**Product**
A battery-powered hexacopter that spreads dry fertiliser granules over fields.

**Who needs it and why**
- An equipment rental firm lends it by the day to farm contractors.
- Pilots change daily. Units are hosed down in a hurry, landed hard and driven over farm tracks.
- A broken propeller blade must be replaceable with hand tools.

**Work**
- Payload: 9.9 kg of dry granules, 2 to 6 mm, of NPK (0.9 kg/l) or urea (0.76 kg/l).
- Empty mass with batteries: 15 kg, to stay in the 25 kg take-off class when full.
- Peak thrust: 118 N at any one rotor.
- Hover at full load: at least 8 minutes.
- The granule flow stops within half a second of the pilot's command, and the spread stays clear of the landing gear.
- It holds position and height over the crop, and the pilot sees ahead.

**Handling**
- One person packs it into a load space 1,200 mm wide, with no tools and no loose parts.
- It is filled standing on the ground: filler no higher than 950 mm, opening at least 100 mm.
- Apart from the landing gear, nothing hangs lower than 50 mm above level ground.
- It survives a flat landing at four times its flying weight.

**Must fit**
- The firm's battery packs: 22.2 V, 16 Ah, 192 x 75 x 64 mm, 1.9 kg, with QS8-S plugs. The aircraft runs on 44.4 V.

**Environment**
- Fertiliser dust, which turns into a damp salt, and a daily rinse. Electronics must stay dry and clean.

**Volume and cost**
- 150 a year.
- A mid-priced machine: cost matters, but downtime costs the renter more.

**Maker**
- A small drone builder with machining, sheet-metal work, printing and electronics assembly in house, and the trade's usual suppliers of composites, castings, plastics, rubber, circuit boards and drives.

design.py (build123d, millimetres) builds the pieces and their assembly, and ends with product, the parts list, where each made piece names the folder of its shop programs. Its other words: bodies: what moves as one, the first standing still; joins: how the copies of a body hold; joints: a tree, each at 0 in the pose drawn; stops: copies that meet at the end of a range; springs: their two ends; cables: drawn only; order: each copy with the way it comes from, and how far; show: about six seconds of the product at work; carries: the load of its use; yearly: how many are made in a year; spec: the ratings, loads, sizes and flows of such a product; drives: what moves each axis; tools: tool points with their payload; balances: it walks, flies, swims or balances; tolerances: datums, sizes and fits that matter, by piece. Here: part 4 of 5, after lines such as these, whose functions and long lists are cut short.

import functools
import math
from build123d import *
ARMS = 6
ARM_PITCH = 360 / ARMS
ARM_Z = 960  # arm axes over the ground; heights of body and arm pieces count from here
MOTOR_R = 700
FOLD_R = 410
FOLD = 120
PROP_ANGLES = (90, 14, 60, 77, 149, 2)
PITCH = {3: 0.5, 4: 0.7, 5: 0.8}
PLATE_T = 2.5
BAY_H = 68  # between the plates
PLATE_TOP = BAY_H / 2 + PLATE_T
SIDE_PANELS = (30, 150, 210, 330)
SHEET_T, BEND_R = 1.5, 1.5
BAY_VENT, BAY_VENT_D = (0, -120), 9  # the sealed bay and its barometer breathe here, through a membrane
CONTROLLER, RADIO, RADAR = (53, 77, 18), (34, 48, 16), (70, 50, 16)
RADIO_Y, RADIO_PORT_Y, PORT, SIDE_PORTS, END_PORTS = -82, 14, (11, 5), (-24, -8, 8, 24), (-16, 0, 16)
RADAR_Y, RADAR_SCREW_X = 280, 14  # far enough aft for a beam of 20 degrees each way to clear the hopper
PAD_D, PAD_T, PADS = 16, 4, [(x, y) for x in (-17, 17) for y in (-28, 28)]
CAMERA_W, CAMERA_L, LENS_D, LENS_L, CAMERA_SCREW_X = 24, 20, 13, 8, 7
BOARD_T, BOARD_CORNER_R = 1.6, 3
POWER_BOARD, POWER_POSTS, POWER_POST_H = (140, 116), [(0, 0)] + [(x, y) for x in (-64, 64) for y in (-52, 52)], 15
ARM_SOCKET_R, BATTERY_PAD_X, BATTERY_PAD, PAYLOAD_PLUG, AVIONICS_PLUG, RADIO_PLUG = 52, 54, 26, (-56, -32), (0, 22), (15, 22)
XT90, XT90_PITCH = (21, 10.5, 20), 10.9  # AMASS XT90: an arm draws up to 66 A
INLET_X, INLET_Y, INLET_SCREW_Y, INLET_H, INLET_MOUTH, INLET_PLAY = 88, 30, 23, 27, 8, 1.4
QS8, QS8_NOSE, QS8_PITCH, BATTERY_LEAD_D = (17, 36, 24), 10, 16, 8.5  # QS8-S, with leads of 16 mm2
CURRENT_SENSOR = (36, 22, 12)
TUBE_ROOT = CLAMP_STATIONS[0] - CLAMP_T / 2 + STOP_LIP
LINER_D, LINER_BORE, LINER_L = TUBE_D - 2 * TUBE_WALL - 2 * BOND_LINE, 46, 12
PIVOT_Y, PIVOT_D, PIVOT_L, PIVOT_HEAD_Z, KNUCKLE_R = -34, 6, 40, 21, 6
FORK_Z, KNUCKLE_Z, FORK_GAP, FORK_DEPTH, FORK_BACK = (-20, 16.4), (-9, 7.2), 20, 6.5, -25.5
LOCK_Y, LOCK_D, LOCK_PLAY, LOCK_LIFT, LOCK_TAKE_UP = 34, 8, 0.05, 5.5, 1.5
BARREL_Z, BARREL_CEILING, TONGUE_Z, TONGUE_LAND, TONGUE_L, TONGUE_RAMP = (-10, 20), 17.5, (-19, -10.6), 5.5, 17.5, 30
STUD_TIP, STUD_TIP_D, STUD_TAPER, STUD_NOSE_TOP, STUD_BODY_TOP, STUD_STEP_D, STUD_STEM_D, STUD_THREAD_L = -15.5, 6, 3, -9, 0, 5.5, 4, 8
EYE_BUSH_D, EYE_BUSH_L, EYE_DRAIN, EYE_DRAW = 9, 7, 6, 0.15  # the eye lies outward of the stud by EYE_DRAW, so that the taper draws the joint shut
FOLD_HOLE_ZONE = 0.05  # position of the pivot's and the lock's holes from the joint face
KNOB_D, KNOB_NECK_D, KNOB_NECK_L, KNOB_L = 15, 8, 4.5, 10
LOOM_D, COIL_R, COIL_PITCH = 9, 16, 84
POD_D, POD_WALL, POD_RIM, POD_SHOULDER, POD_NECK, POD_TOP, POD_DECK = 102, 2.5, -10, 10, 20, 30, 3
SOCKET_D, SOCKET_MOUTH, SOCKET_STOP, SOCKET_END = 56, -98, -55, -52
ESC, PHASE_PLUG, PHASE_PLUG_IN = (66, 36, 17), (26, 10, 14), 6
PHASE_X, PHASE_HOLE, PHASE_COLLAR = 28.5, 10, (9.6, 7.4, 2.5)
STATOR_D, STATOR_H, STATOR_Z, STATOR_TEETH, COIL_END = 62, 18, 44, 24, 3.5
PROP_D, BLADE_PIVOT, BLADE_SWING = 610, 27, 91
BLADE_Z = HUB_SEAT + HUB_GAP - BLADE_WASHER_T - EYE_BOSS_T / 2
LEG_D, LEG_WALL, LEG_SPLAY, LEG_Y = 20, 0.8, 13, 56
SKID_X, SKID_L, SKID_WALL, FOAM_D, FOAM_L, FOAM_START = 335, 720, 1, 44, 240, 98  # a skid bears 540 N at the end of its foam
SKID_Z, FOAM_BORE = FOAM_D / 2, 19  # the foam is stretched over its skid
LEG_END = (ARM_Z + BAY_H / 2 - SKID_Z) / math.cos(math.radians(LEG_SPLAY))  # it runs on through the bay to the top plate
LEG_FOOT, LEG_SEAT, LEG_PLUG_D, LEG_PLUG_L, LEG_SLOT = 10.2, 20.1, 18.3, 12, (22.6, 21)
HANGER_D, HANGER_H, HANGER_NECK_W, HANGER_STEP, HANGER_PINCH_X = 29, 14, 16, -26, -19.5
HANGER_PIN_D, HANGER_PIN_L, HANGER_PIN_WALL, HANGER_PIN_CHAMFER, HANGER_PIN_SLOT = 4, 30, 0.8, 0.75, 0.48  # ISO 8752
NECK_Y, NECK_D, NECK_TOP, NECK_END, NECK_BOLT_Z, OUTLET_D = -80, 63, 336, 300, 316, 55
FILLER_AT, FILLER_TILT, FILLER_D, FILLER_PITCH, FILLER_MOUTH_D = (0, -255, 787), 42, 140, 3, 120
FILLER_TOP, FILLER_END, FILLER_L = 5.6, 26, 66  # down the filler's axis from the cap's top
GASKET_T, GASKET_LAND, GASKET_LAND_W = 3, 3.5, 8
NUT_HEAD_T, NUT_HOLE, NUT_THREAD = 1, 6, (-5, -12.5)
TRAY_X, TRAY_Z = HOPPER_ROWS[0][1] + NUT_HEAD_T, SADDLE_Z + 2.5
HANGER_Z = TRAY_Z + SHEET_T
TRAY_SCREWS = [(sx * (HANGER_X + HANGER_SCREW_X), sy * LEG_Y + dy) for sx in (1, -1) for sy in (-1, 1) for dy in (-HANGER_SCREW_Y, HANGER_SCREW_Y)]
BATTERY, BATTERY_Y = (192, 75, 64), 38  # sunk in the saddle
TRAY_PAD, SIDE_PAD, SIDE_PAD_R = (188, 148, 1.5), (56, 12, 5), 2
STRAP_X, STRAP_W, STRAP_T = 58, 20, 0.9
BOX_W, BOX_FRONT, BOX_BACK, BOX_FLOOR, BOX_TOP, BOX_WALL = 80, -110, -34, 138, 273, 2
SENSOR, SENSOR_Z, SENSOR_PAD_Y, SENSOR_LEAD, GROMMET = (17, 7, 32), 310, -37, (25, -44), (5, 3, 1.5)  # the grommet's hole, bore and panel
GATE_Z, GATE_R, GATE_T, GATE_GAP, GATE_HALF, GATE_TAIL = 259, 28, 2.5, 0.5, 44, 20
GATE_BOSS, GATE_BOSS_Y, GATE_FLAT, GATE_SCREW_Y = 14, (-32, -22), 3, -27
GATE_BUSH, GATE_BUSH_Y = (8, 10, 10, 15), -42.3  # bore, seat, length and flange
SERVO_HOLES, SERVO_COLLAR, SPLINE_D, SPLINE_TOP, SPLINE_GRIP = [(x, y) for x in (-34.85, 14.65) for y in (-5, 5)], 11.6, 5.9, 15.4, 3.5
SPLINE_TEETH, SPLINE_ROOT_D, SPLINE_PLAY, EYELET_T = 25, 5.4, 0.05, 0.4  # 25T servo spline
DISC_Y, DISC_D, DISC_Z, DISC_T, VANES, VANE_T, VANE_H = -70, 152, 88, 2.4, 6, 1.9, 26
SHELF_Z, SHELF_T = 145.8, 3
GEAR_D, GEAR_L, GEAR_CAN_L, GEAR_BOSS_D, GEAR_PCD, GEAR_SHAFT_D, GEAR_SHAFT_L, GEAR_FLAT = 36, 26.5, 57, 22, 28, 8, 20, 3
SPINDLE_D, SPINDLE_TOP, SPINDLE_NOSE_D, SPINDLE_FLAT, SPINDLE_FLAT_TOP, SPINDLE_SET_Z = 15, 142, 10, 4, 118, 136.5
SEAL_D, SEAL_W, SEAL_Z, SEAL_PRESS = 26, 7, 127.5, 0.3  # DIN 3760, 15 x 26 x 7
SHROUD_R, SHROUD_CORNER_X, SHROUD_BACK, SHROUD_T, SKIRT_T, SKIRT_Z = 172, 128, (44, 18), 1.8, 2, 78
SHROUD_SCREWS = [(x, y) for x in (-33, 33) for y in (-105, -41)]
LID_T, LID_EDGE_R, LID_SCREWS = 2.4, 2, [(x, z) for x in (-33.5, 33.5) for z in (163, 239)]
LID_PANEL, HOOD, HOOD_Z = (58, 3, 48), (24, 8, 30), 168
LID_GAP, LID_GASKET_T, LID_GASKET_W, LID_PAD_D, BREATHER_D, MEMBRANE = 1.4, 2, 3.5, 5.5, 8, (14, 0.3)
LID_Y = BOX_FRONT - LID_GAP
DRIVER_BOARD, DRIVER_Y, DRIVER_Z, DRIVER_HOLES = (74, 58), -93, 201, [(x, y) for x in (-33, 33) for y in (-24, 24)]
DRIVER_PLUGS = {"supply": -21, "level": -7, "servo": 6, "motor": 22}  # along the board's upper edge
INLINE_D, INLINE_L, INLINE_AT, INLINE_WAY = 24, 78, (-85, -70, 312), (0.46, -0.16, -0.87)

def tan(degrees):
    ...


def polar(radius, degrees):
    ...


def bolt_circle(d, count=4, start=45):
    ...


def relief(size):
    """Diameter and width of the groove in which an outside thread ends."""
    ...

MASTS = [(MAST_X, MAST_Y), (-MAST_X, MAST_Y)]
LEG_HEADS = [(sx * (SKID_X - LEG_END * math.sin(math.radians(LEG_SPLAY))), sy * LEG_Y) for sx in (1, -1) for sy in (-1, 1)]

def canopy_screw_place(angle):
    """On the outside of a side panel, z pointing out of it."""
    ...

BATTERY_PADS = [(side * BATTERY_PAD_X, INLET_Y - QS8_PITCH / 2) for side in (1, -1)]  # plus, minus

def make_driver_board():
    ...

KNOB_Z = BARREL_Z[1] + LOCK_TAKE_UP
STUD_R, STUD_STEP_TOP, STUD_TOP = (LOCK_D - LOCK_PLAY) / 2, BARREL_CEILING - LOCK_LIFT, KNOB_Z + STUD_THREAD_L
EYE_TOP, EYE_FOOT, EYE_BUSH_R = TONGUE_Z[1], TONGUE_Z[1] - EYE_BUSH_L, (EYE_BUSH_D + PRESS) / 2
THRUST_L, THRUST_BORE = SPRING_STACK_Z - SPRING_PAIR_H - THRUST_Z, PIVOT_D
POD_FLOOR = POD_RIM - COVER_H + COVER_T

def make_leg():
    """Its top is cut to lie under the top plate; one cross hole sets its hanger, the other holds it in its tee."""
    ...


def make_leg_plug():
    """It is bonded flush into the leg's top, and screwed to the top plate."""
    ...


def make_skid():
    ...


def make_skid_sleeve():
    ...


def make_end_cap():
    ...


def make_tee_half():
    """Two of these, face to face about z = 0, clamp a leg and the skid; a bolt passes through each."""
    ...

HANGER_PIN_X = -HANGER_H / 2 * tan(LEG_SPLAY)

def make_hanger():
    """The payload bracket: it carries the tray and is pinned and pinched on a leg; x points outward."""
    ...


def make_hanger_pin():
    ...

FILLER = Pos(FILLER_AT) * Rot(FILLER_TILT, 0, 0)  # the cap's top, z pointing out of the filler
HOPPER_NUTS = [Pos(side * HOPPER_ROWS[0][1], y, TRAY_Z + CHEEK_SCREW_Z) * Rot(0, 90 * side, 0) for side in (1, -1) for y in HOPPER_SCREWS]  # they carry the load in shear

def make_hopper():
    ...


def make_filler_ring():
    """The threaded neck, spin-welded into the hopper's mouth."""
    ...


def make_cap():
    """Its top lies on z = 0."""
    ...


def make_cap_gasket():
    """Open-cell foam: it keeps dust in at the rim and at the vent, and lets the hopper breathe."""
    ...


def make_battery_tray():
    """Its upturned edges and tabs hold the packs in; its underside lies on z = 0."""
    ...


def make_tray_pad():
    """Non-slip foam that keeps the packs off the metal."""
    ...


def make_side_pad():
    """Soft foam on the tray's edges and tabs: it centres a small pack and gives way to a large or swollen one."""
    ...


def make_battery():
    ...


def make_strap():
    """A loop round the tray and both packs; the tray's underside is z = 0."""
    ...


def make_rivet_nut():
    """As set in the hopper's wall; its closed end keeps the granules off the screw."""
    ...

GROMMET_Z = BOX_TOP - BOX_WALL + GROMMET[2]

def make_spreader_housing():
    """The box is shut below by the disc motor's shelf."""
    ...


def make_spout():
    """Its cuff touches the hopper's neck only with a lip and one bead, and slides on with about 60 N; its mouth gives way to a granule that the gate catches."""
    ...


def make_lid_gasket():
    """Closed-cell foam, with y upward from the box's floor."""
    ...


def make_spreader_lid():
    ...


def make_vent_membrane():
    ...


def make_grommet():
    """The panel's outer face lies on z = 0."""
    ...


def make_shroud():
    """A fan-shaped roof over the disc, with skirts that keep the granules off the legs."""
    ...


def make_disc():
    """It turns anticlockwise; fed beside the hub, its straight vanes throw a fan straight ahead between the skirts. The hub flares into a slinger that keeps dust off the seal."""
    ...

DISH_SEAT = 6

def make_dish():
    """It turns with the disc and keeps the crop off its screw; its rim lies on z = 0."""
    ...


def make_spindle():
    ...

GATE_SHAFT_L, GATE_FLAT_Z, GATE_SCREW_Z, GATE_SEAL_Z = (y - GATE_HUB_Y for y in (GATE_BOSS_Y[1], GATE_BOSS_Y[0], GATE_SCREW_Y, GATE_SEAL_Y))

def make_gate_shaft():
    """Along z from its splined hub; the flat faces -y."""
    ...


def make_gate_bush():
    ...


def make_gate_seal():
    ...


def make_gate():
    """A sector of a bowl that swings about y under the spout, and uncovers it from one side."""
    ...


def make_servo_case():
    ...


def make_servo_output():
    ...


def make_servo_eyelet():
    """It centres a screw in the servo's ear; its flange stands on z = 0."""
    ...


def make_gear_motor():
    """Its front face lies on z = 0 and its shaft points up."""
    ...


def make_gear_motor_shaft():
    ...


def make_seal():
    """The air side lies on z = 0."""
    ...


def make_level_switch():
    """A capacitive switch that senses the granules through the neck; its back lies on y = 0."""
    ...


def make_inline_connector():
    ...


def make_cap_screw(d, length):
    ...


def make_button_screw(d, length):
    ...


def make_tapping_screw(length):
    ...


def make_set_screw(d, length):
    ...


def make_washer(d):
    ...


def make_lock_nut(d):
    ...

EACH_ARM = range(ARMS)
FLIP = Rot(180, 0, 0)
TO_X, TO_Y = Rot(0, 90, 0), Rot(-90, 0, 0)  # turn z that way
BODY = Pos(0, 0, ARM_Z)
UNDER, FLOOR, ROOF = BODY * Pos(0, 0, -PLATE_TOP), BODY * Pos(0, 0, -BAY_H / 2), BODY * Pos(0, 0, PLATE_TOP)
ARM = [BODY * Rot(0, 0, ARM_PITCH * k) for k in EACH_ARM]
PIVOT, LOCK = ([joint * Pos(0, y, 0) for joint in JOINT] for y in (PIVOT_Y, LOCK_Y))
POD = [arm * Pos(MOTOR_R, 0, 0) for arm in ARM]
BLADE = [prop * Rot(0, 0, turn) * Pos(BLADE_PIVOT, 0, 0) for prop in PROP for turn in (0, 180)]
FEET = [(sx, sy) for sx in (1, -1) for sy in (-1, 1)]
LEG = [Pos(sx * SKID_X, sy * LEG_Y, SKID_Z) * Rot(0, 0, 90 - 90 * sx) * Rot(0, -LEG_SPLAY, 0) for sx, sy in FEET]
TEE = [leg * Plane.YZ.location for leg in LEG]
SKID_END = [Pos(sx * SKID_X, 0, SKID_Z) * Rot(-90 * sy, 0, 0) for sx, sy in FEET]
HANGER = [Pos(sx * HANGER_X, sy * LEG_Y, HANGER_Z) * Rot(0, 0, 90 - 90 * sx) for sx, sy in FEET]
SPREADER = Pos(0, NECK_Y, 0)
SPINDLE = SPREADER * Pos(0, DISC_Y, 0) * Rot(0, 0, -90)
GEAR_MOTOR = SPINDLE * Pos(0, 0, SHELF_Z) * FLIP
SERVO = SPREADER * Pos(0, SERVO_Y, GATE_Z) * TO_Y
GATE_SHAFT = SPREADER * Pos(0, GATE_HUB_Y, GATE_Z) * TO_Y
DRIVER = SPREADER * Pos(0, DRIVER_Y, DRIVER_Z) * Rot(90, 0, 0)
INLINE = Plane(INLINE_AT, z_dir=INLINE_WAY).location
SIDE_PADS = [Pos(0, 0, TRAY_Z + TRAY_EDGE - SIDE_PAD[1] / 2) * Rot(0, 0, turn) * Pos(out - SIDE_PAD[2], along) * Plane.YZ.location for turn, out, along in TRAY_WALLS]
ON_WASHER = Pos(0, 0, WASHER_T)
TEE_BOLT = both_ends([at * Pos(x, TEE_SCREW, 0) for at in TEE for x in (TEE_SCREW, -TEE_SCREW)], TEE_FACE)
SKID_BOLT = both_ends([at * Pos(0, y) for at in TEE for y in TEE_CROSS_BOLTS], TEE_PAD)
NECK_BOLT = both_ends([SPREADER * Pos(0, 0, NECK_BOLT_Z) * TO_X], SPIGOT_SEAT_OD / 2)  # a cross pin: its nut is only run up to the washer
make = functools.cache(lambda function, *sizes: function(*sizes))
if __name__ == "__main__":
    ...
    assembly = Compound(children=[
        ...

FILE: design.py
        *[at * Pos(0, 0, LEG_FOOT) * make(make_leg) for at in LEG],  # Leg
        *[at * Pos(0, 0, LEG_END) * make(make_leg_plug) for at in LEG],  # Leg plug
        *[ROOF * Pos(*at) * make(make_button_screw, 4, 12) for at in LEG_HEADS],  # Leg screw
        *[at * Rot(0, turn, 0) * make(make_tee_half) for at in TEE for turn in (0, 180)],  # Tee half
        *[at * make(make_washer, 4) for at in TEE_BOLT],  # Tee washer
        *[at * ON_WASHER * make(make_cap_screw, 4, 16) for at in TEE_BOLT[::2]],  # Tee screw
        *[at * ON_WASHER * make(make_lock_nut, 4) for at in TEE_BOLT[1::2]],  # Tee nut
        *[at * make(make_washer, 4) for at in SKID_BOLT],  # Skid washer
        *[at * ON_WASHER * make(make_cap_screw, 4, 35) for at in SKID_BOLT[::2]],  # Skid screw
        *[at * ON_WASHER * make(make_lock_nut, 4) for at in SKID_BOLT[1::2]],  # Skid nut
        *[at * Pos(LEG_Y, 0, 0) * make(make_skid) for at in (TEE[0], TEE[3])],  # Skid
        *[at * Pos(0, 0, FOAM_START) * make(make_skid_sleeve) for at in SKID_END],  # Skid sleeve
        *[at * Pos(0, 0, SKID_L / 2) * make(make_end_cap) for at in SKID_END],  # End cap
        *[at * make(make_hanger) for at in HANGER],  # Hanger
        *[at * Pos(HANGER_PINCH_X, HANGER_NECK_W / 2, HANGER_H / 2) * TO_Y * make(make_cap_screw, 4, 16) for at in HANGER],  # Hanger pinch screw
        *[at * Pos(HANGER_PIN_X, HANGER_PIN_L / 2, HANGER_H / 2) * TO_Y * make(make_hanger_pin) for at in HANGER],  # Hanger pin
        Pos(0, 0, TRAY_Z) * make_battery_tray(),  # Battery tray-1
        *[Pos(*at, TRAY_Z) * FLIP * make(make_button_screw, 4, 8) for at in TRAY_SCREWS],  # Tray screw
        Pos(0, 0, HANGER_Z) * make_tray_pad(),  # Tray pad-1
        *[at * make(make_side_pad) for at in SIDE_PADS],  # Side pad
        *[Pos(0, y, HANGER_Z + TRAY_PAD[2]) * make(make_battery) for y in (-BATTERY_Y, BATTERY_Y)],  # Battery
        *[Pos(x, 0, TRAY_Z) * make(make_strap) for x in (-STRAP_X, STRAP_X)],  # Strap
        Pos(0, 0, 0) * make_hopper(),  # Hopper-1
        *[at * make(make_rivet_nut) for at in HOPPER_NUTS],  # Rivet nut
        *[at * Pos(0, 0, NUT_HEAD_T + SHEET_T) * make(make_button_screw, 4, 12) for at in HOPPER_NUTS],  # Hopper screw
        FILLER * make_filler_ring(),  # Filler ring-1
        FILLER * make_cap(),  # Cap-1
        FILLER * Pos(0, 0, -GASKET_LAND - GASKET_T) * make_cap_gasket(),  # Cap gasket-1
        SPREADER * make_spreader_housing(),  # Spreader housing-1
        SPREADER * make_spout(),  # Spout-1
        SPREADER * Pos(*SENSOR_LEAD, GROMMET_Z) * make_grommet(),  # Grommet-1
        *[at * make(make_washer, 4) for at in NECK_BOLT],  # Neck washer
        NECK_BOLT[0] * ON_WASHER * make_cap_screw(4, 80),  # Neck bolt-1
        NECK_BOLT[1] * ON_WASHER * make_lock_nut(4),  # Neck nut-1
        SPREADER * Pos(0, SENSOR_PAD_Y, SENSOR_Z) * make_level_switch(),  # Level switch-1
        INLINE * make_inline_connector(),  # Inline connector-1
        SERVO * make_servo_case(),  # Servo case-1
        SERVO * make_servo_output(),  # Servo output-1
        *[SERVO * Pos(*at) * FLIP * make(make_servo_eyelet) for at in SERVO_HOLES],  # Servo eyelet
        *[SERVO * Pos(*at, -EYELET_T) * FLIP * make(make_tapping_screw, 9.5) for at in SERVO_HOLES],  # Servo screw
        GATE_SHAFT * make_gate_shaft(),  # Gate shaft-1
        GATE_SHAFT * Pos(0, 0, GATE_SEAL_Z) * make_gate_seal(),  # Gate seal-1
        SPREADER * Pos(0, GATE_BUSH_Y, GATE_Z) * Rot(90, 0, 0) * make_gate_bush(),  # Gate bush-1
        SPREADER * Pos(0, 0, GATE_Z) * make_gate(),  # Gate-1
        SPREADER * Pos(0, GATE_SCREW_Y, GATE_Z + GATE_BOSS / 2) * make_button_screw(3, 10),  # Gate screw-1
        GEAR_MOTOR * make_gear_motor(),  # Disc motor-1
        GEAR_MOTOR * make_gear_motor_shaft(),  # Disc motor shaft-1
        *[GEAR_MOTOR * Pos(x, y, SHELF_T) * make(make_cap_screw, 3, 8) for x, y in bolt_circle(GEAR_PCD)],  # Disc motor screw
        SPINDLE * make_spindle(),  # Spindle-1
        SPINDLE * Pos(GEAR_FLAT + 4, 0, SPINDLE_SET_Z) * TO_X * make_set_screw(3, 4),  # Spindle set screw-1
        DRIVER * make_driver_board(),  # Driver board-1
        *[DRIVER * Pos(*at, BOARD_T) * make(make_tapping_screw, 9.5) for at in DRIVER_HOLES],  # Driver screw
        SPREADER * make_spreader_lid(),  # Spreader lid-1
        SPREADER * Pos(0, LID_Y + LID_GASKET_T, BOX_FLOOR) * Rot(90, 0, 0) * make_lid_gasket(),  # Lid gasket-1
        *[at * make(make_vent_membrane) for at in (SPREADER * Pos(0, LID_Y, HOOD_Z) * TO_Y, FLOOR * Pos(*BAY_VENT))],  # Vent membrane
        *[SPREADER * Pos(x, LID_Y - LID_T, z) * Rot(90, 0, 0) * make(make_tapping_screw, 9.5) for x, z in LID_SCREWS],  # Lid screw
        SPREADER * make_shroud(),  # Shroud-1
        SPINDLE * Pos(0, 0, SEAL_Z) * make_seal(),  # Spindle seal-1
        *[SPREADER * Pos(*at, BOX_FLOOR - SHROUD_T) * FLIP * make(make_tapping_screw, 9.5) for at in SHROUD_SCREWS],  # Shroud screw
        SPINDLE * Pos(0, 0, DISC_Z) * make_disc(),  # Disc-1
        SPINDLE * Pos(0, 0, DISC_Z) * make_dish(),  # Dish-1
        SPINDLE * Pos(0, 0, DISC_Z - DISH_SEAT) * FLIP * make_button_screw(5, 16),  # Disc screw-1
    ])


# ================================================================ pieces
def made(name, material, finish, **more):
    return {name: {"folder": name.lower().replace(" ", "_"), "material": material, "finish": finish, **more}}


def unit(name, what, grams, finish="black plastic", material="ABS", **more):
    return {name: {"bought": what, "grams": grams, "finish": finish, "material": material, **more}}


def standard(what, *names, finish="stainless steel"):
    return {name: {"bought": what, "finish": finish} for name in names}


def thread(male, d, start, end, pitch=None):
    return {"male": male, "d": d, "pitch": pitch or PITCH[d], "from": list(start), "to": list(end)}


def tapped_holes(d, places, z0, z1):
    return [thread(False, d, (x, y, z0), (x, y, z1)) for x, y in places]


def spot(place, *at):
    return [round(v, 4) for v in (place * Pos(*at)).position]


def heading(place, *way):
    return [round(v, 6) for v in (place * Pos(*way)).position - place.position]


ALUMINIUM, SHEET, STAINLESS, LAMINATE, NYLON = "aluminium 6061-T6", "aluminium 5052-H32", "stainless steel 303", "phenolic laminate", "PA6-GF30"
ANODISED, CARBON, BLACK, WHITE, MILKY = "#1b1e23 anodised aluminium", "#20252c plastic", "#22272e plastic", "#e4e9f0 plastic", "#d5dad8 plastic"
STAINLESS_SPRING = "stainless spring steel 301"
FILLER_THREAD = [(0, 0, -FILLER_TOP - 1), (0, 0, 1 - FILLER_END)]
SHOULDER_THREAD = [thread(True, 5, (0, 0, -2.4), (0, 0, -9.5))]
OUTRUNNER = "frameless outrunner motor kit 6218, 180 KV, 44.4 V, 1.44 N m"
SERVO_UNIT, GEAR_UNIT = "sealed digital servo, 40 x 20, metal gears, 5 V, 2 N m", "planetary gear motor PG36, brushed, 24 V 25 W, 1100 rpm, 0.2 N m"

PIECES = {
    **made("Bottom plate", LAMINATE, CARBON), **made("Top plate", LAMINATE, CARBON), **made("Deck", LAMINATE, CARBON), **made("Web", LAMINATE, CARBON), **made("Battery tray", SHEET, ANODISED),
    **made("Root clamp", "aluminium 7075-T6", ANODISED), **made("Stop clamp", "aluminium 7075-T6", ANODISED), **made("Spacer", ALUMINIUM, "#a3202a anodised aluminium"),
    **made("Canopy bracket", SHEET, "aluminium"), **made("Radar boom", "ASA", BLACK),
    **made("Canopy", "ASA", "#eef2fa plastic"), **made("Eye window", "acrylic", "#2a313a plastic"), **made("Root collar", "foam", "black foam"),
    **made("Rim gasket", "foam", "black foam"), **made("Arm bung", "foam", "black foam"), **made("Side pad", "foam", "black foam"),
    **made("Mast post", ALUMINIUM, ANODISED), **made("Puck seat", ALUMINIUM, ANODISED),
    **made("Mast", ALUMINIUM, ANODISED), **made("Mast foot", "ASA", WHITE),
    **made("Damping pad", "foam", "dark grey foam"), **made("Tray pad", "foam", "black foam"), **made("Power board", "FR4", "green"), **made("Driver board", "FR4", "green"),
    **made("Inner tube", ALUMINIUM, ANODISED), **made("Outer tube", ALUMINIUM, ANODISED), **made("Tube liner", ALUMINIUM, "aluminium"),
    **made("Hinge fork", ALUMINIUM, ANODISED), **made("Hinge knuckle", ALUMINIUM, ANODISED), **made("Thrust sleeve", STAINLESS, "stainless steel"),
    **made("Lock knob", ALUMINIUM, ANODISED), **made("Lock spring", "stainless steel 304", "stainless steel"), **made("Eye bush", ALUMINIUM, ANODISED),
    **made("Lock stud", STAINLESS, "stainless steel", threads=[thread(True, 3, (0, 0, KNOB_Z + relief(3)[1]), (0, 0, STUD_TOP))]),
    **made("Motor pod", NYLON, BLACK), **made("Pod cover", SHEET, ANODISED), **made("Motor sleeve", STAINLESS, "stainless steel"), **made("Ear sleeve", STAINLESS, "stainless steel"),
    **made("Motor base", ALUMINIUM, ANODISED), **made("Motor bell", ALUMINIUM, ANODISED), **made("Motor shaft", STAINLESS, "stainless steel"),
    **made("Shaft sleeve", ALUMINIUM, "aluminium"), **made("Bearing spacer", ALUMINIUM, "aluminium"), **made("Retainer", STAINLESS, "stainless steel"),
    **made("Hub", ALUMINIUM, ANODISED), **made("Hub cap", ALUMINIUM, ANODISED),
    **made("Blade CCW", NYLON, "#333c48 plastic"), **made("Blade CW", NYLON, "#333c48 plastic"), **made("Blade washer", "PTFE", "black plastic"), **made("Blade bush", "brass C360", "brass"),
    **made("Leg socket", ALUMINIUM, ANODISED), **made("Leg", "aluminium 7075-T6", ANODISED), **made("Leg plug", ALUMINIUM, "aluminium"), **made("Skid", "aluminium 7075-T6", ANODISED), **made("Hanger", ALUMINIUM, ANODISED),
    **made("Tee half", NYLON, BLACK), **made("Skid sleeve", "foam", "#2b323b foam"),
    **made("Hopper", "HDPE", MILKY), **made("Filler ring", "HDPE", MILKY, threads=[thread(True, FILLER_D, *FILLER_THREAD, FILLER_PITCH)]),
    **made("Cap", "PP", "#eee83c plastic", threads=[thread(False, FILLER_D, *FILLER_THREAD, FILLER_PITCH)]), **made("Cap gasket", "foam", "white foam"),
    **made("Spreader housing", "ASA", WHITE), **made("Spreader lid", "ASA", WHITE), **made("Shroud", "ASA", WHITE), **made("Disc", "ASA", BLACK), **made("Dish", "ASA", BLACK),
    **made("Gate", "ASA", BLACK), **made("Spout", "rubber EPDM", "black rubber"), **made("Lid gasket", "foam", "black foam"),
    **made("Gate shaft", STAINLESS, "stainless steel"), **made("Spindle", STAINLESS, "stainless steel"),
    **unit("Stator", OUTRUNNER, 225, "copper", "electrical steel and copper"), **unit("Magnet ring", OUTRUNNER, 104, "steel", "steel and neodymium"),
    **standard("BEARING 698", "Bearing outer ring", "Bearing inner ring", finish="steel"),
    **unit("Speed controller", "brushless speed controller, field-oriented, potted, 22 to 60 V, 80 A", 60, "black", "aluminium"),
    **unit("Battery", "lithium polymer battery pack 6S, 22.2 V, 16 Ah, 15 C, with protection board and thermistor", 1900, "#1d2024 plastic", "lithium polymer"),
    **unit("Strap", "hook-and-loop strap 20 x 500", 7, "black fabric", "fabric", flexible=True),
    **unit("Flight controller", "flight controller, cased, with inertial sensors and barometer, 12 V 5 W", 85),
    **unit("Radio", "2.4 GHz air unit for control, telemetry and video, 12 V 4 W, with a 12 V outlet for the camera", 35),
    **unit("GNSS puck", "GNSS receiver with compass, 5 V 0.5 W", 45, "#262d36 plastic"),
    **unit("Terrain radar", "24 GHz radar altimeter, 12 V 1.5 W", 60, threads=tapped_holes(3, [(-RADAR_SCREW_X, 0), (RADAR_SCREW_X, 0)], 0, 7)),
    **unit("Camera", "FPV camera, 12 V 1 W", 15, threads=tapped_holes(3, [(-CAMERA_SCREW_X, 0), (CAMERA_SCREW_X, 0)], 0, 6)),
    **unit("Board post", "nylon hexagon standoff M3 x 15", 0.35, "white plastic", "PA6", threads=tapped_holes(3, [(0, 0)], 0, POWER_POST_H)),
    **unit("Arm socket", "XT90 board socket, 90 A", 7, "yellow plastic", "PA6"), **unit("Arm plug", "XT90 plug, 90 A", 7, "yellow plastic", "PA6"),
    **unit("Battery inlet", "QS8 panel socket, keyed, 150 A, 300 A for 30 s", 26, "black plastic", "PA6", threads=tapped_holes(3, [(0, -INLET_SCREW_Y), (0, INLET_SCREW_Y)], 0, 4)),
    **unit("Battery plug", "QS8-S anti-spark plug, keyed, 150 A, 300 A for 30 s", 22, material="PA6"),
    **unit("Current sensor", "Hall current sensor, inline, isolated, 400 A, 5 V", 22),
    **unit("Phase plug", "plug with 4.5 mm contacts, 3 poles, 90 A", 6, "yellow plastic", "PA6"),
    **unit("Inline connector", "inline connector, plug and socket, 4 poles, IP67", 28, material="PA6"),
    **unit("Strain relief", "strain relief bushing, hole 12 x 10.8, round cord 6", 1.56, material="pa6"),
    **unit("Level switch", "capacitive level switch, 5 V", 6, "#8d939b plastic"),
    **unit("Servo case", SERVO_UNIT, 58.8, material="pa6, glass-filled"), **unit("Servo output", SERVO_UNIT, 1.2, "brass", "brass"),
    **unit("Disc motor", GEAR_UNIT, 337, "steel", "steel and zinc", threads=tapped_holes(3, bolt_circle(GEAR_PCD), 0, -7)), **unit("Disc motor shaft", GEAR_UNIT, 11, "steel", "steel C45"),
    **unit("Spindle seal", "rotary shaft seal 15 x 26 x 7, type A, nbr", 5.5, "black rubber", "rubber"),
    **unit("Pivot bush", "flanged plain bush 6 x 8 x 6, flange 12, plastic", 0.3, "dark grey plastic", "filled pa6 with solid lubricant"),
    **unit("Gate bush", "flanged plain bush 8 x 10 x 10, flange 15, plastic", 0.55, "dark grey plastic", "filled pa6 with solid lubricant"),
    **standard("ORING 5.5x1.5", "Gate seal", finish="black rubber"),
    **unit("Grommet", "rubber grommet for a 5 mm hole, 5 x 3, 1.5 mm panel", 0.19, "black rubber", "rubber", flexible=True),
    **unit("Vent membrane", "adhesive vent membrane, acrylic on nylon fleece, dia. 14, IP67", 0.05, "white plastic", "PA6"),
    **unit("Servo eyelet", "flanged brass eyelet for servo ears, 4.2 x 3.1", 0.2, "brass", "brass"),
    **unit("Disc spring", "disc spring DIN 2093 A, 12.5 x 6.2 x 0.7, stainless, 610 N", 0.51, "stainless steel", STAINLESS_SPRING),
    **unit("Preload washer", "wave spring washer for a 19 mm bearing, 18.6 x 15.3 x 0.25, stainless, 25 N", 0.17, "stainless steel", STAINLESS_SPRING, flexible=True),
    **unit("Hanger pin", "slotted spring pin ISO 8752 4 x 30, heavy duty, stainless", 1.77, "stainless steel", STAINLESS_SPRING),

    **unit("Pivot pin", "shoulder screw 6 x 40, M5, ISO 7379, stainless A4-80", 12.7, "stainless steel", "stainless steel 316", threads=SHOULDER_THREAD),
    **unit("Blade pin", "shoulder screw 6 x 16, M5, ISO 7379, stainless A4-80", 7.4, "stainless steel", "stainless steel 316", threads=SHOULDER_THREAD),
    **unit("Wave washer", "wave spring washer 6 x 12 x 0.15, for 6 mm shaft, stainless, 35 N", 0.1, "stainless steel", STAINLESS_SPRING, flexible=True),
    **unit("Blade shim", "shim ring DIN 988, 6 x 12 x 0.5, stainless", 0.33, "stainless steel", "stainless steel 304"),
    **unit("Fork rivet", "blind rivet 3.2 x 6, dome, aluminium, grip 1.5 to 3.5", 0.35, "aluminium", "aluminium AlMg3.5", set=True),
    **unit("Knuckle rivet", "blind rivet 3.2 x 6, dome, aluminium, grip 1.5 to 3.5", 0.35, "aluminium", "aluminium AlMg3.5", set=True),
    **unit("Pod rivet", "blind rivet 3.2 x 8, dome, aluminium, grip 3.5 to 5", 0.41, "aluminium", "aluminium AlMg3.5", set=True),
    **unit("Rivet nut", "blind rivet nut M4, flat head, closed end, sheet 0.5-3, stainless", 2.2, "stainless steel", "stainless steel 304", threads=tapped_holes(4, [(0, 0)], *NUT_THREAD), set=True),
    **unit("End cap", "rubber end cap for a tube of dia. 20", 4, "black rubber", "rubber"),
    **standard("ISO7380 M3x5", "Canopy screw"),
    **standard("ISO7380 M3x6", "Clocking screw", "Camera screw", "Inlet screw"),
    **standard("ISO7380 M3x8", "Radar screw", "Lower board screw", "Upper board screw"),
    **standard("ISO7380 M3x10", "Lower spacer screw", "Bracket screw", "Gate screw"),
    **standard("ISO7380 M3x12", "Deck screw"),
    **standard("ISO7380 M4x10", "Lower clamp screw", "Upper clamp screw", "Socket screw", "Retainer screw", "Post screw"),
    **standard("ISO7380 M4x8", "Tray screw"), **standard("ISO7380 M4x12", "Hopper screw", "Leg screw"), **standard("ISO4762 M4x80", "Neck bolt"),
    **standard("ISO7380 M5x16", "Disc screw"),
    **standard("ISO4762 M3x8", "Disc motor screw"), **standard("ISO4762 M3x25", "Root pinch screw"), **standard("ISO4762 M3x30", "Hub screw"),
    **standard("ISO4762 M4x10", "Motor screw"), **standard("ISO4762 M4x12", "Leg pinch screw"),
    **standard("ISO4762 M4x16", "Hanger pinch screw", "Tee screw"),
    **standard("ISO4762 M4x20", "Pod pinch screw"), **standard("ISO4762 M4x35", "Skid screw"),
    **standard("ISO4026 M3x4", "Spindle set screw"),
    **standard("ISO10511 M4", "Pod pinch nut", "Tee nut", "Skid nut", "Neck nut"), **standard("ISO7040 M5", "Pivot nut"),
    **standard("ISO7089 M4", "Pod pinch washer", "Motor washer", "Tee washer", "Skid washer", "Neck washer"), **standard("ISO7089 M5", "Pivot washer"),
    **standard("CLINCH M3", "Clinch nut"),
    **standard("TAPPING 2.9x9.5", "Cover screw", "Boom screw", "Servo screw", "Driver screw", "Lid screw", "Shroud screw"),
}
PIECES["Lock knob"]["threads"] = tapped_holes(3, [(0, 0)], 0, KNOB_L)

# The lock's slim taper takes up little, so the holes of both hinge halves are held close to the joint face.
FOLD_HOLES = {"Hinge fork": [[0, LOCK_Y, 0], [0, PIVOT_Y, FORK_Z[0] + 1], [0, PIVOT_Y, FORK_GAP / 2 + 1]], "Hinge knuckle": [[EYE_DRAW, LOCK_Y, EYE_TOP - 1], [0, PIVOT_Y, 0]]}
TOLERANCES = {name: {"general": "ISO 2768-mK", "features": [{"at": at, "size": "H7", "position": FOLD_HOLE_ZONE} for at in holes]} for name, holes in FOLD_HOLES.items()}


# ================================================================ bodies and joints
def copies(name, count, k=0):
    """The k-th set of count copies."""
    return [f"{name}-{k * count + n + 1}" for n in range(count)]


def one(name, k=0):
    return f"{name}-{k + 1}"


def of_arm(k, counts):
    return [copy for name, count in counts.items() for copy in copies(name, count, k)]


def blade(k, n):
    return f"Blade {'CW' if k % 2 else 'CCW'}-{k // 2 * 2 + n + 1}"


def parked(k, angle):
    """How far rotor k turns to lie at that angle to its arm."""
    return (angle - PROP_ANGLES[k] + ARM_PITCH * k + 180) % 360 - 180


UP, DOWN, FORE, AFT = [0, 0, 1], [0, 0, -1], [0, -1, 0], [0, 1, 0]
BLADES_STOWED = 80
OUTER_ARM = {"Hinge knuckle": 1, "Eye bush": 1, "Ear sleeve": 2, "Knuckle rivet": 2, "Pivot bush": 2, "Outer tube": 1, "Motor pod": 1, "Pod pinch screw": 2, "Pod pinch washer": 4, "Pod pinch nut": 2, "Pod rivet": 2, "Pod cover": 1,
             "Cover screw": 2, "Speed controller": 1, "Phase plug": 1, "Motor base": 1, "Motor screw": 4, "Motor sleeve": 4, "Motor washer": 4, "Stator": 1, "Bearing outer ring": 2, "Preload washer": 1}
ROTOR = {"Motor bell": 1, "Magnet ring": 1, "Motor shaft": 1, "Shaft sleeve": 1, "Bearing spacer": 1, "Retainer": 1, "Retainer screw": 1, "Bearing inner ring": 2, "Hub": 1, "Hub cap": 1, "Hub screw": 4,
         "Blade pin": 2, "Wave washer": 2, "Blade shim": 2, "Blade washer": 2}
THREADLOCKED = [("Retainer screw", 1, "Motor shaft"), ("Blade pin", 2, "Hub"), ("Hub screw", 4, "Motor bell"), ("Motor screw", 4, "Motor base"), ("Lock knob", 1, "Lock stud"),
                ("Clocking screw", 1, "Root clamp")]

# "glue" is epoxy at the tubes, masts, stator and magnets, retaining compound at the lower bearings, threadlocker on screws, sealant at canopy, bottom plate and bungs, and adhesive pads or tape under the electronics
# "press" at the plugs is the grip of their sprung contacts, and at collars, sleeves and end caps the stretch of rubber or foam
BODIES = {"frame": ["Bottom plate-1"]}
JOINTS, STOPS, DRIVES, JOINS, SPRINGS = [], [], [], [], []
for k in EACH_ARM:
    arm, lock, rotor, fold = (f"{name} {k + 1}" for name in ("arm", "lock", "rotor", "fold"))
    blades = [f"blade {k + 1}{letter}" for letter in "ab"]
    fork, knuckle, stud, knob, eye = (one(name, k) for name in ("Hinge fork", "Hinge knuckle", "Lock stud", "Lock knob", "Eye bush"))
    BODIES |= {arm: of_arm(k, OUTER_ARM), lock: [stud, knob], rotor: of_arm(k, ROTOR), **{name: [blade(k, n), one("Blade bush", 2 * k + n)] for n, name in enumerate(blades)}}
    stowed = {lock: LOCK_LIFT, rotor: parked(k, 90), blades[0]: BLADES_STOWED, blades[1]: -BLADES_STOWED, f"rotor {(k - 1) % ARMS + 1}": parked(k - 1, 0)}
    JOINTS += [
        {"name": fold, "type": "hinge", "on": "frame", "moves": arm, "at": spot(PIVOT[k], 0, 0, 0), "axis": DOWN, "range": [0, FOLD], "after": stowed, "holds_by": [stud, eye]},
        {"name": lock, "type": "slide", "on": "frame", "moves": lock, "at": spot(LOCK[k], 0, 0, 0), "axis": UP, "range": [0, LOCK_LIFT]},
        {"name": rotor, "type": "hinge", "on": arm, "moves": rotor, "at": spot(POD[k], 0, 0, STATOR_Z), "axis": UP},
        *[{"name": name, "type": "hinge", "on": rotor, "moves": name, "at": spot(BLADE[2 * k + n], 0, 0, BLADE_Z), "axis": UP, "range": [-BLADE_SWING, BLADE_SWING], "after": {rotor: parked(k, 0)},
           "holds_by": [one("Blade shim", 2 * k + n), blade(k, n)]} for n, name in enumerate(blades)],
    ]
    STOPS += [{"joint": fold, "at": end, "between": [knuckle, fork]} for end in (0, FOLD)]
    STOPS += [{"joint": lock, "at": 0, "between": [stud, eye]}, {"joint": lock, "at": LOCK_LIFT, "between": [stud, fork]}]
    SPRINGS.append({"copy": one("Lock spring", k), "from": [lock, spot(LOCK[k], 0, 0, STUD_BODY_TOP)], "to": ["frame", spot(LOCK[k], 0, 0, BARREL_CEILING)]})
    STOPS += [{"joint": name, "at": end, "between": [blade(k, n), one("Hub", k)]} for n, name in enumerate(blades) for end in (-BLADE_SWING, BLADE_SWING)]
    DRIVES.append({"joint": rotor, "by": [one("Stator", k), one("Magnet ring", k)], "rated": 1.44, "peak": 3.6, "speed": 6600 * 6})
    JOINS += [[one(a, k), one(b, k), how] for a, b, how in (
        ("Inner tube", "Hinge fork", "glue"), ("Outer tube", "Hinge knuckle", "glue"), ("Root collar", "Inner tube", "press"), ("Motor pod", "Outer tube", "clamp"), ("Speed controller", "Pod cover", "glue"),
        ("Stator", "Motor base", "glue"), ("Magnet ring", "Motor bell", "glue"), ("Motor shaft", "Motor bell", "press"), ("Arm plug", "Arm socket", "press"),
        ("Phase plug", "Speed controller", "press"), ("Root clamp", "Inner tube", "clamp"), ("Stop clamp", "Inner tube", "clamp"), ("Eye bush", "Hinge knuckle", "press"))]
    JOINS += [[liner, one("Inner tube", k), "glue"] for liner in copies("Tube liner", 2, k)] + [[one("Arm bung", k), one("Tube liner", 2 * k), "glue"]]
    JOINS += [[bush, knuckle, "press"] for bush in copies("Pivot bush", 2, k)] + [[one("Bearing outer ring", 2 * k), one("Motor base", k), "glue"]]
    JOINS += [[blade(k, n), one("Blade bush", 2 * k + n), "overmould"] for n in range(2)]
    for n, clamp in enumerate((one("Stop clamp", k), one("Root clamp", k))):
        JOINS += [[screw, clamp, "glue"] for screw in (*copies("Lower clamp screw", 2, 2 * k + n), *copies("Upper clamp screw", 2, 2 * k + n), one("Root pinch screw", 2 * k + n))]
    JOINS.append([one("Arm socket", k), "Power board-1", "solder"])
    JOINS += [[copy, one(seat, k), "glue"] for name, count, seat in THREADLOCKED for copy in copies(name, count, k)]
for n in range(len(FEET)):
    leg, skid = one("Leg", n), one("Skid", n // 2)
    JOINS += [[one("Leg socket", n), leg, "clamp"], [one("Hanger", n), leg, "clamp"], [one("Skid sleeve", n), skid, "press"], [one("End cap", n), skid, "press"]]
    JOINS += [[one("Leg plug", n), leg, "glue"], [one("Hanger pin", n), one("Hanger", n), "press"], [one("Leg screw", n), one("Leg plug", n), "glue"]]
    JOINS += [[screw, one("Leg socket", n), "glue"] for screw in (*copies("Socket screw", 4, n), one("Leg pinch screw", n))]
    JOINS += [[screw, one("Hanger", n), "glue"] for screw in (*copies("Tray screw", 2, n), one("Hanger pinch screw", n))]
    JOINS += [[half, leg, "clamp"] for half in copies("Tee half", 2, n)]
JOINS += [[pad, other, "glue"] for pad in copies("Damping pad", 4) for other in ("Deck-1", "Flight controller-1")]
for n in range(len(MASTS)):  # bonded in a jig, with the compasses' arrows to the nose; all lifts off with the canopy
    stack = [one(name, n) for name in ("GNSS puck", "Puck seat", "Mast", "Mast foot")] + ["Canopy-1"]
    JOINS += [[upper, lower, "glue"] for upper, lower in zip(stack, stack[1:])] + [[one("Post screw", n), one("Mast post", n), "glue"]]
JOINS += [[one("Battery plug", n), one("Battery inlet", n), "press"] for n in range(2)] + [["Current sensor-1", "Bottom plate-1", "glue"], ["Eye window-1", "Canopy-1", "glue"], ["Tray pad-1", "Battery tray-1", "glue"]]
JOINS += [[pad, "Battery tray-1", "glue"] for pad in copies("Side pad", len(SIDE_PADS))] + [[gasket, "Canopy-1", "glue"] for gasket in copies("Rim gasket", ARMS)]
JOINS += [[sealed, "Bottom plate-1", "glue"] for sealed in ("Vent membrane-2", *copies("Web", ARMS), *copies("Battery inlet", 2), *copies("Leg socket", 4))]
JOINS += [[strap, held, "tie"] for strap in copies("Strap", 2) for held in ("Battery tray-1", *copies("Battery", 2))]  # closed by hook and loop, not knotted
JOINS += [[nut, "Hopper-1", "crimp"] for nut in copies("Rivet nut", 8)] + [[screw, nut, "glue"] for screw, nut in zip(copies("Hopper screw", 8), copies("Rivet nut", 8))]
JOINS += [["Radio-1", "Deck-1", "glue"], ["Level switch-1", "Spreader housing-1", "glue"], ["Spindle seal-1", "Shroud-1", "press"], ["Cap gasket-1", "Cap-1", "press"], ["Filler ring-1", "Hopper-1", "weld"]]
JOINS += [[screw, "Spindle-1", "glue"] for screw in ("Disc screw-1", "Spindle set screw-1")] + [["Gate screw-1", "Gate shaft-1", "glue"]]
JOINS += [["Gate bush-1", "Spreader housing-1", "press"], ["Lid gasket-1", "Spreader lid-1", "glue"], ["Vent membrane-1", "Spreader lid-1", "glue"]]
JOINS += [[one("Clinch nut", n), one("Canopy bracket", n), "press"] for n in range(len(SIDE_PANELS))]
JOINS += [["Strain relief-1", "Bottom plate-1", "snap"], ["Strain relief-2", "Spreader housing-1", "snap"], ["Strain relief-3", "Bottom plate-1", "snap"]]

BODIES |= {
    "gate": ["Servo output-1", "Gate shaft-1", "Gate seal-1", "Gate-1", "Gate screw-1"],
    "disc": ["Disc motor shaft-1", "Spindle-1", "Spindle set screw-1", "Disc-1", "Dish-1", "Disc screw-1"],
    "cap": ["Cap-1", "Cap gasket-1"],
    "connector": ["Inline connector-1"],
}
JOINTS += [
    {"name": "gate", "type": "hinge", "on": "frame", "moves": "gate", "at": [0, NECK_Y, GATE_Z], "axis": AFT, "range": [0, 90]},
    {"name": "disc", "type": "hinge", "on": "frame", "moves": "disc", "at": spot(SPINDLE, 0, 0, SHELF_Z), "axis": UP},
    {"name": "cap", "type": "screw", "on": "frame", "moves": "cap", "at": list(FILLER_AT), "axis": heading(FILLER, 0, 0, 1), "pitch": FILLER_PITCH, "range": [0, 8 * 360], "comes_out": True},
    {"name": "connector", "type": "hinge", "on": "frame", "moves": "connector", "at": list(INLINE_AT), "axis": heading(INLINE, 0, 0, 1), "slack": True},
]
DRIVES += [
    {"joint": "gate", "by": ["Servo case-1", "Servo output-1"], "rated": 0.65, "peak": 2, "speed": 375},
    {"joint": "disc", "by": ["Disc motor-1", "Disc motor shaft-1"], "rated": 0.2, "peak": 0.4, "speed": 1100 * 6},
]


# ================================================================ order of assembly
def put(what, way=UP, travel=30, **more):
    return {"put": [what] if isinstance(what, str) else what, "from": way, "travel": travel, **more}


def group(name, *steps):
    return {"group": name, "steps": list(steps)}


def washer_steps(washers, head_side, nut_side):
    return [put(washers[::2], head_side, 15), put(washers[1::2], nut_side, 15)]


def arm_steps(k):
    """Builds arm k on the bench, from its motor inward."""
    part = lambda name: one(name, k)
    out, inward, left, right = (heading(ARM[k], *way) for way in ((1, 0, 0), (-1, 0, 0), (0, 1, 0), (0, -1, 0)))
    lower, upper = ([one(name, 2 * k + n) for name in ("Bearing outer ring", "Bearing inner ring")] for n in (0, 1))
    return [
        group(f"bell {k + 1}", put(part("Motor bell")), put(part("Magnet ring"), DOWN, 35), put(part("Motor shaft"), UP, 75), put(part("Shaft sleeve"), DOWN, 60)),
        group(f"motor {k + 1}", put(part("Motor base")), put(lower, DOWN, 10), put(part("Bearing spacer"), UP, 40), put(part("Preload washer"), UP, 10), put(upper, UP, 10),
              put(part("Stator")), put(f"@bell {k + 1}", UP, 45),
              put(part("Retainer"), DOWN, 10), put(part("Retainer screw"), DOWN, 15)),
        group(f"cover {k + 1}", put(part("Pod cover")), put(part("Speed controller")), put(part("Phase plug"), UP, 10)),
        group(f"pod {k + 1}", put(part("Motor pod")), put(copies("Motor sleeve", 4, k), UP, 5), put(f"@motor {k + 1}", UP, 15), put(copies("Motor washer", 4, k), DOWN, 50), put(copies("Motor screw", 4, k), DOWN, 50), put(f"@cover {k + 1}", DOWN),
              put(copies("Cover screw", 2, k), DOWN, 15)),
        group(f"outer arm {k + 1}", put(part("Hinge knuckle")), put(part("Eye bush"), UP, 45), put(one("Pivot bush", 2 * k), UP, 25), put(one("Pivot bush", 2 * k + 1), DOWN, 25), put(part("Outer tube"), out, 45),
              put(one("Knuckle rivet", 2 * k), right, 15), put(one("Knuckle rivet", 2 * k + 1), left, 15), put(f"@pod {k + 1}", out, 50),
              put(copies("Ear sleeve", 2, k), left, 20), *washer_steps(copies("Pod pinch washer", 4, k), left, right), put(copies("Pod pinch screw", 2, k), left, 50), put(copies("Pod pinch nut", 2, k), right, 15),
              put(one("Pod rivet", 2 * k), right, 15), put(one("Pod rivet", 2 * k + 1), left, 15)),
        group(f"whole arm {k + 1}", put(part("Hinge fork")), put(part("Inner tube"), inward, 45), put(one("Fork rivet", 2 * k), right, 15), put(one("Fork rivet", 2 * k + 1), left, 15),
              put(one("Tube liner", 2 * k + 1), inward, 80), put(one("Tube liner", 2 * k), inward, 15), put(part("Arm bung"), inward, 15),
              put(part("Root collar"), inward, 125), put(part("Root clamp"), inward, 75), put(part("Clocking screw"), UP, 15), put(part("Stop clamp"), inward, 15),
              put(part("Lock spring"), DOWN, 45), put(part("Lock stud"), DOWN, 55), put(part("Lock knob"), UP, 15),
              {"put": [part("Thrust sleeve")], "path": [[0, 0, -THRUST_L], [20 * v for v in right]]},
              put(f"@outer arm {k + 1}", out, 25, aside={part(name): [0, 0, LOCK_LIFT] for name in ("Lock stud", "Lock knob")}),
              *[put(spring, UP, 15) for spring in copies("Disc spring", 4, k)], put(part("Pivot pin"), UP, 60), put(part("Pivot washer"), DOWN, 15), put(part("Pivot nut"), DOWN, 15)),
        put(f"@whole arm {k + 1}", UP, 90),
    ]


def propeller_steps(k):
    pair = lambda name: put(copies(name, 2, k), UP, 25)
    return [
        *[group(f"bushed blade {2 * k + n + 1}", put(one("Blade bush", 2 * k + n)), put(blade(k, n), UP, 15)) for n in range(2)],
        group(f"propeller {k + 1}", put(one("Hub", k)), pair("Wave washer"), pair("Blade shim"), *[put(f"@bushed blade {2 * k + n + 1}", UP, 25) for n in range(2)], pair("Blade washer"),
              put(one("Hub cap", k), UP, 15), pair("Blade pin")),
        put(f"@propeller {k + 1}"),
    ]


def gear_steps(side):
    """Legs, hangers and skid of one side."""
    feet = (2 * side, 2 * side + 1)
    up, down, out, inward, across = (heading(LEG[feet[0]], *way) for way in ((0, 0, 1), (0, 0, -1), (1, 0, 0), (-1, 0, 0), (0, 1, 0)))
    return [
        *[group(f"leg {n + 1}", put(one("Leg", n)), put(one("Leg plug", n), up, 20), put(one("Hanger", n), up, 350), put(one("Hanger pin", n), across, 35), put(one("Hanger pinch screw", n), across, 25)) for n in feet],
        *[put(f"@leg {n + 1}", down, 115) for n in feet], put(copies("Leg screw", 2, side), UP, 15), put(copies("Leg pinch screw", 2, side), across, 20),
        group(f"skid {side + 1}", put(one("Skid", side)), *[put(one(name, n), way, travel) for name, travel in (("Skid sleeve", 265), ("End cap", 25)) for n, way in zip(feet, (FORE, AFT))]),
        put(f"@skid {side + 1}", down), put([one("Tee half", 2 * n) for n in feet], out), put([one("Tee half", 2 * n + 1) for n in feet], inward),
        *washer_steps(copies("Tee washer", 8, side) + copies("Skid washer", 8, side), out, inward),
        put(copies("Tee screw", 4, side), out), put(copies("Tee nut", 4, side), inward, 15), put(copies("Skid screw", 4, side), out, 40), put(copies("Skid nut", 4, side), inward, 15),
    ]


ORDER = [
    put("Bottom plate-1"), put("Vent membrane-2"),
    put(copies("Leg socket", 4), DOWN), put(copies("Socket screw", 16), UP, 15),
    group("radar", put("Radar boom-1"), put("Terrain radar-1", DOWN), put(copies("Radar screw", 2), UP, 15)),
    put("@radar", DOWN), put(copies("Boom screw", 2), UP, 15), put(["Strain relief-1", "Strain relief-3"], DOWN, 15),
    put(copies("Battery inlet", 2), UP, 15), put(copies("Inlet screw", 4), DOWN, 15), put("Current sensor-1"),
    group("camera", put("Web-1"), put("Camera-1", FORE), put(copies("Camera screw", 2), AFT)),
    put("@camera"), put(copies("Web", ARMS)[1:]),
    put(copies("Board post", 5)), put(copies("Lower board screw", 5), DOWN, 15),
    group("power board", put("Power board-1"), put(copies("Arm socket", ARMS))),
    put("@power board"), put(copies("Upper board screw", 5), UP, 15),
    put(copies("Spacer", 8)), put(copies("Lower spacer screw", 8), DOWN, 15),
    *[step for k in EACH_ARM for step in arm_steps(k)],
    put(copies("Lower clamp screw", 4 * ARMS), DOWN, 15), put(copies("Root pinch screw", 2 * ARMS), UP, 45), put(copies("Arm plug", ARMS), UP, 50),
    group("top plate", put("Top plate-1"), put(copies("Mast post", 2)), put(copies("Post screw", 2), DOWN, 15)),
    put("@top plate"), put(copies("Upper clamp screw", 4 * ARMS), UP, 15),
    *[group(f"bracket {n + 1}", put(one("Canopy bracket", n)), put(one("Clinch nut", n), heading(canopy_screw_place(angle), 0, 0, -1), 5)) for n, angle in enumerate(SIDE_PANELS)],
    *[put(f"@bracket {n + 1}") for n in range(len(SIDE_PANELS))], put(copies("Bracket screw", 4), UP, 35),
    put("Deck-1"), put(copies("Deck screw", 4), UP, 15), put(copies("Damping pad", 4)), put("Flight controller-1"), put("Radio-1"),
    *gear_steps(0), *gear_steps(1),
    group("tray", put("Battery tray-1"), put("Tray pad-1"), put(copies("Side pad", len(SIDE_PADS)))),
    put("@tray", DOWN, 40), put(copies("Tray screw", 8), DOWN, 15),
    group("hopper", put("Hopper-1"), put("Filler ring-1", heading(FILLER, 0, 0, 1)), *[put(copies("Rivet nut", 4, n), [side, 0, 0], 20) for n, side in enumerate((1, -1))]),
    put("@hopper", DOWN, 100), *[put(copies("Hopper screw", 4, n), [side, 0, 0], 15) for n, side in enumerate((1, -1))],
    group("gate shaft", put("Gate shaft-1"), put("Gate seal-1", AFT, 20)),
    group("lid", put("Spreader lid-1"), put("Lid gasket-1", AFT, 10), put("Vent membrane-1", AFT, 10)),
    group("shroud", put("Shroud-1"), put("Spindle seal-1", DOWN, 60)),
    group("spreader", put("Spreader housing-1"), put("Strain relief-2", [-1, 0, 0], 15), put("Level switch-1", FORE), put("Grommet-1", UP, 10),
          {"put": ["Disc motor-1", "Disc motor shaft-1"], "path": [[0, 0, GEAR_SHAFT_L + 0.5], [0, -70, 0]]}, put(copies("Disc motor screw", 4), DOWN),
          put("Spindle-1", DOWN), put("Spindle set screw-1", FORE, 45), put("Gate bush-1", FORE, 80), {"put": ["Gate-1"], "path": [[0, 4, 0], [0, 0, 110]]},
          put("@gate shaft", FORE, 95), put("Gate screw-1", UP, 85), put("Spout-1", UP, 100), put(["Servo case-1", "Servo output-1"], FORE, 70),
          put(copies("Servo eyelet", 4), FORE, 70), put(copies("Servo screw", 4), FORE, 70), put("Driver board-1", FORE), put(copies("Driver screw", 4), FORE, 35),
          put("@lid", FORE), put(copies("Lid screw", 4), FORE, 15), put("@shroud", DOWN, 60), put(copies("Shroud screw", 4), DOWN, 70),
          put("Disc-1", DOWN, 55), put("Dish-1", DOWN), put("Disc screw-1", DOWN, 45)),
    put("@spreader", DOWN, 40), *washer_steps(copies("Neck washer", 2), [1, 0, 0], [-1, 0, 0]),
    put("Neck bolt-1", [1, 0, 0], 90), put("Neck nut-1", [-1, 0, 0], 15), put("Inline connector-1", [-1, 0, 0], 40),
    group("filler cap", put("Cap-1"), put("Cap gasket-1", heading(FILLER, 0, 0, -1), 65)),
    put("@filler cap", heading(FILLER, 0, 0, 1), 65),
    group("canopy", put("Canopy-1"), put("Eye window-1", AFT, 10), put(copies("Rim gasket", ARMS), DOWN, 15), put(copies("Mast foot", 2), DOWN), put(copies("Mast", 2), UP, 70), put(copies("Puck seat", 2), UP, 15), put(copies("GNSS puck", 2))),
    put("@canopy", UP, 130), *[put(one("Canopy screw", n), heading(canopy_screw_place(angle), 0, 0, 1), 15) for n, angle in enumerate(SIDE_PANELS)],
    *[step for k in EACH_ARM for step in propeller_steps(k)], put(copies("Hub screw", 4 * ARMS)),
    *[{"put": [pack], "path": [[0, 0, 80], [0, 260, 0]]} for pack in copies("Battery", 2)],
    {"put": copies("Strap", 2), "in_place": "wound"},  # they are laid under the tray before it is screwed on, and only closed here
    put(copies("Battery plug", 2), DOWN, 15),
]


# ================================================================ cables
def lead(d, colour, *stretches):
    """A cable through stretches (body, place, points)."""
    points = [(body, Vector(spot(place, *point))) for body, place, some in stretches for point in some]
    ways = [(points[min(n + 1, len(points) - 1)][1] - points[max(n - 1, 0)][1]).normalized() for n in range(len(points))]
    return {"d": d, "finish": f"{colour} rubber", "through": [[body, [round(v, 2) for v in at], [round(v, 3) for v in way]] for (body, at), way in zip(points, ways)]}


WORLD = Pos(0, 0, 0)
BOARD_Z, PLUG_Z, ESC_TOP = POWER_POST_H + BOARD_T - BAY_H / 2, POWER_POST_H + BOARD_T + 1.5 * XT90[2] - BAY_H / 2, POD_FLOOR + ESC[2]
PORT_X, PORT_Y, PORT_Z = CONTROLLER[0] / 2 - 1.5, CONTROLLER[1] / 2 - 1.5, PLATE_TOP + PLATE_T + PAD_T + CONTROLLER[2] / 2
RADIO_PORT_Z = PLATE_TOP + PLATE_T + RADIO[2] / 2


def arm_leads(k):
    """Two power leads and a signal lead share a braided sleeve, tied at both ends. Its heat-set coil gives the 60 mm that the fold draws out, and takes them back."""
    arm, start, end = f"arm {k + 1}", (TUBE_ROOT - 12, 0, 0), (SOCKET_STOP - 5, 0, 6)
    coil = [(172 + COIL_PITCH * n / 6, *polar(COIL_R, 60 * n + 90)) for n in range(13)]
    leads = [lead(LOOM_D, "black", ("frame", ARM[k], [start, (TUBE_ROOT, 0, 0), (TUBE_ROOT + LINER_L, 0.5, 0.5), (157, 7, 9), *coil, (365, -8, 4), (FOLD_R - 22, -6, 0)]),
                  (arm, POD[k], [(FOLD_R + 22 - MOTOR_R, -6, 0), (-180, 0, -8), (-85, 0, 3), end]))]
    for colour, y in (("red", -XT90_PITCH / 2), ("black", XT90_PITCH / 2)):
        plug = [(ARM_SOCKET_R, y, PLUG_Z), (ARM_SOCKET_R + 5, y, PLUG_Z + 12), (ARM_SOCKET_R + 22, y, PLUG_Z + 17), (97, y, 7), start]
        leads += [lead(4.2, colour, ("frame", ARM[k], plug)), lead(4.2, colour, (arm, POD[k], [end, (-44, y, 10), (-30, y, 7), (-23, y, ESC_TOP)]))]
    side, port = (1 if k in (0, 1, 5) else -1), SIDE_PORTS[(2, 3, 3, 2, 0, 0)[k]]
    leads += [lead(2.5, "grey", ("frame", BODY, [(side * PORT_X, port, PORT_Z), (side * (PORT_X + 12), port * 1.3, PORT_Z - 4)]), ("frame", ARM[k], [(66, 0, 30), (95, 0, 14), start])),
              lead(2.5, "grey", (arm, POD[k], [end, (-42, 0, 14), (-24, 0, 12), (-16, 0, ESC_TOP)]))]
    plug_top = ESC_TOP + PHASE_PLUG[2] - PHASE_PLUG_IN
    for n, (dx, dy) in enumerate(bolt_circle(4, 3, 0)):  # the phase leads' loop lets the cover down far enough to pull their plug
        x, z = 8 * (n - 1), 3 * (1 - n)
        loop = [(x, 0, plug_top), (x + 2, 5, 12 + z), (x + 8, 16, 12 + z), (22, 22, 10 + z), (31, 15, 10 + z), (PHASE_X + dx + 1, dy + 4, 15)]
        leads.append(lead(3, "black", (arm, POD[k], [*loop, (PHASE_X + dx, dy, POD_TOP - 4), (PHASE_X + dx, dy, POD_TOP + 3), (PHASE_X - 2 + dx, dy, STATOR_Z - COIL_END)])))
    return leads


def battery_leads(n):
    """From pack n up behind a rear leg to its plug; from the inlet to the board, and to the current sensor, which lies in the link between the packs."""
    side, pack_y, leads = (1, -1)[n], (-BATTERY_Y, BATTERY_Y)[n], []
    on_leg = lambda z, y: (side * (SKID_X - (z - SKID_Z) * tan(LEG_SPLAY)), y, z)
    plug_z, inlet_x = ARM_Z - BAY_H / 2 - INLET_MOUTH - QS8[2], side * (INLET_X - QS8[0] / 2)
    for m, colour in enumerate(("red", "black") if n == 0 else ("black", "red")):
        dy, z, y = (m - 0.5) * QS8_PITCH, HANGER_Z + 26 + 12 * m, LEG_Y + 16 + 9 * m
        way = [(side * BATTERY[0] / 2, pack_y + dy, z), (side * 122, pack_y + dy + 8, z + 1), (side * (146 - 6 * m), y - 22 + 10 * n, z + 16), on_leg(765, y), on_leg(800, y), (side * 134, y + 3, 826), (side * 108, y - 8, 840),
               (side * (INLET_X + 6), INLET_Y + dy + 15, plug_z - 36), (side * (INLET_X + 1), INLET_Y + dy + 2, plug_z - 16), (side * INLET_X, INLET_Y + dy, plug_z)]
        leads.append(lead(BATTERY_LEAD_D, colour, ("frame", WORLD, way)))
    (x, y), link_y, link_z = BATTERY_PADS[n], INLET_Y + QS8_PITCH / 2, CURRENT_SENSOR[2] / 2 - BAY_H / 2
    return [*leads, lead(BATTERY_LEAD_D, ("red", "black")[n], ("frame", BODY, [(inlet_x, y, BOARD_Z + BATTERY_LEAD_D / 2), (x, y, BOARD_Z + BATTERY_LEAD_D / 2)])),
            lead(BATTERY_LEAD_D, "black", ("frame", BODY, [(inlet_x, link_y, link_z), (side * CURRENT_SENSOR[0] / 2, link_y, link_z)]))]


def to_rear_port(x):
    """The end of a lead, up through the deck and into the controller's back."""
    return [(0.7 * x, 62, 31), (0.7 * x, 61, 43), (x, 51, PORT_Z), (x, PORT_Y, PORT_Z)]


def to_radio(side):
    """The end of a lead, up beside the deck and into the air unit's side."""
    y = RADIO_Y + RADIO_PORT_Y
    return [(side * 36, y + 6, 26), (side * 42, y + 4, 38), (side * 33, y + 1, RADIO_PORT_Z), (side * (RADIO[0] / 2 - 1.5), y, RADIO_PORT_Z)]


def to_driver(plug, over=0):
    """The end of a lead, down into its socket on the driver board."""
    x, top = DRIVER_PLUGS[plug] + over, DRIVER_Z + DRIVER_BOARD[1] / 2
    return [(x, DRIVER_Y + 2, top + 13), (x, DRIVER_Y - 4.5, top + 7), (x, DRIVER_Y - 4.5, top - 1)]
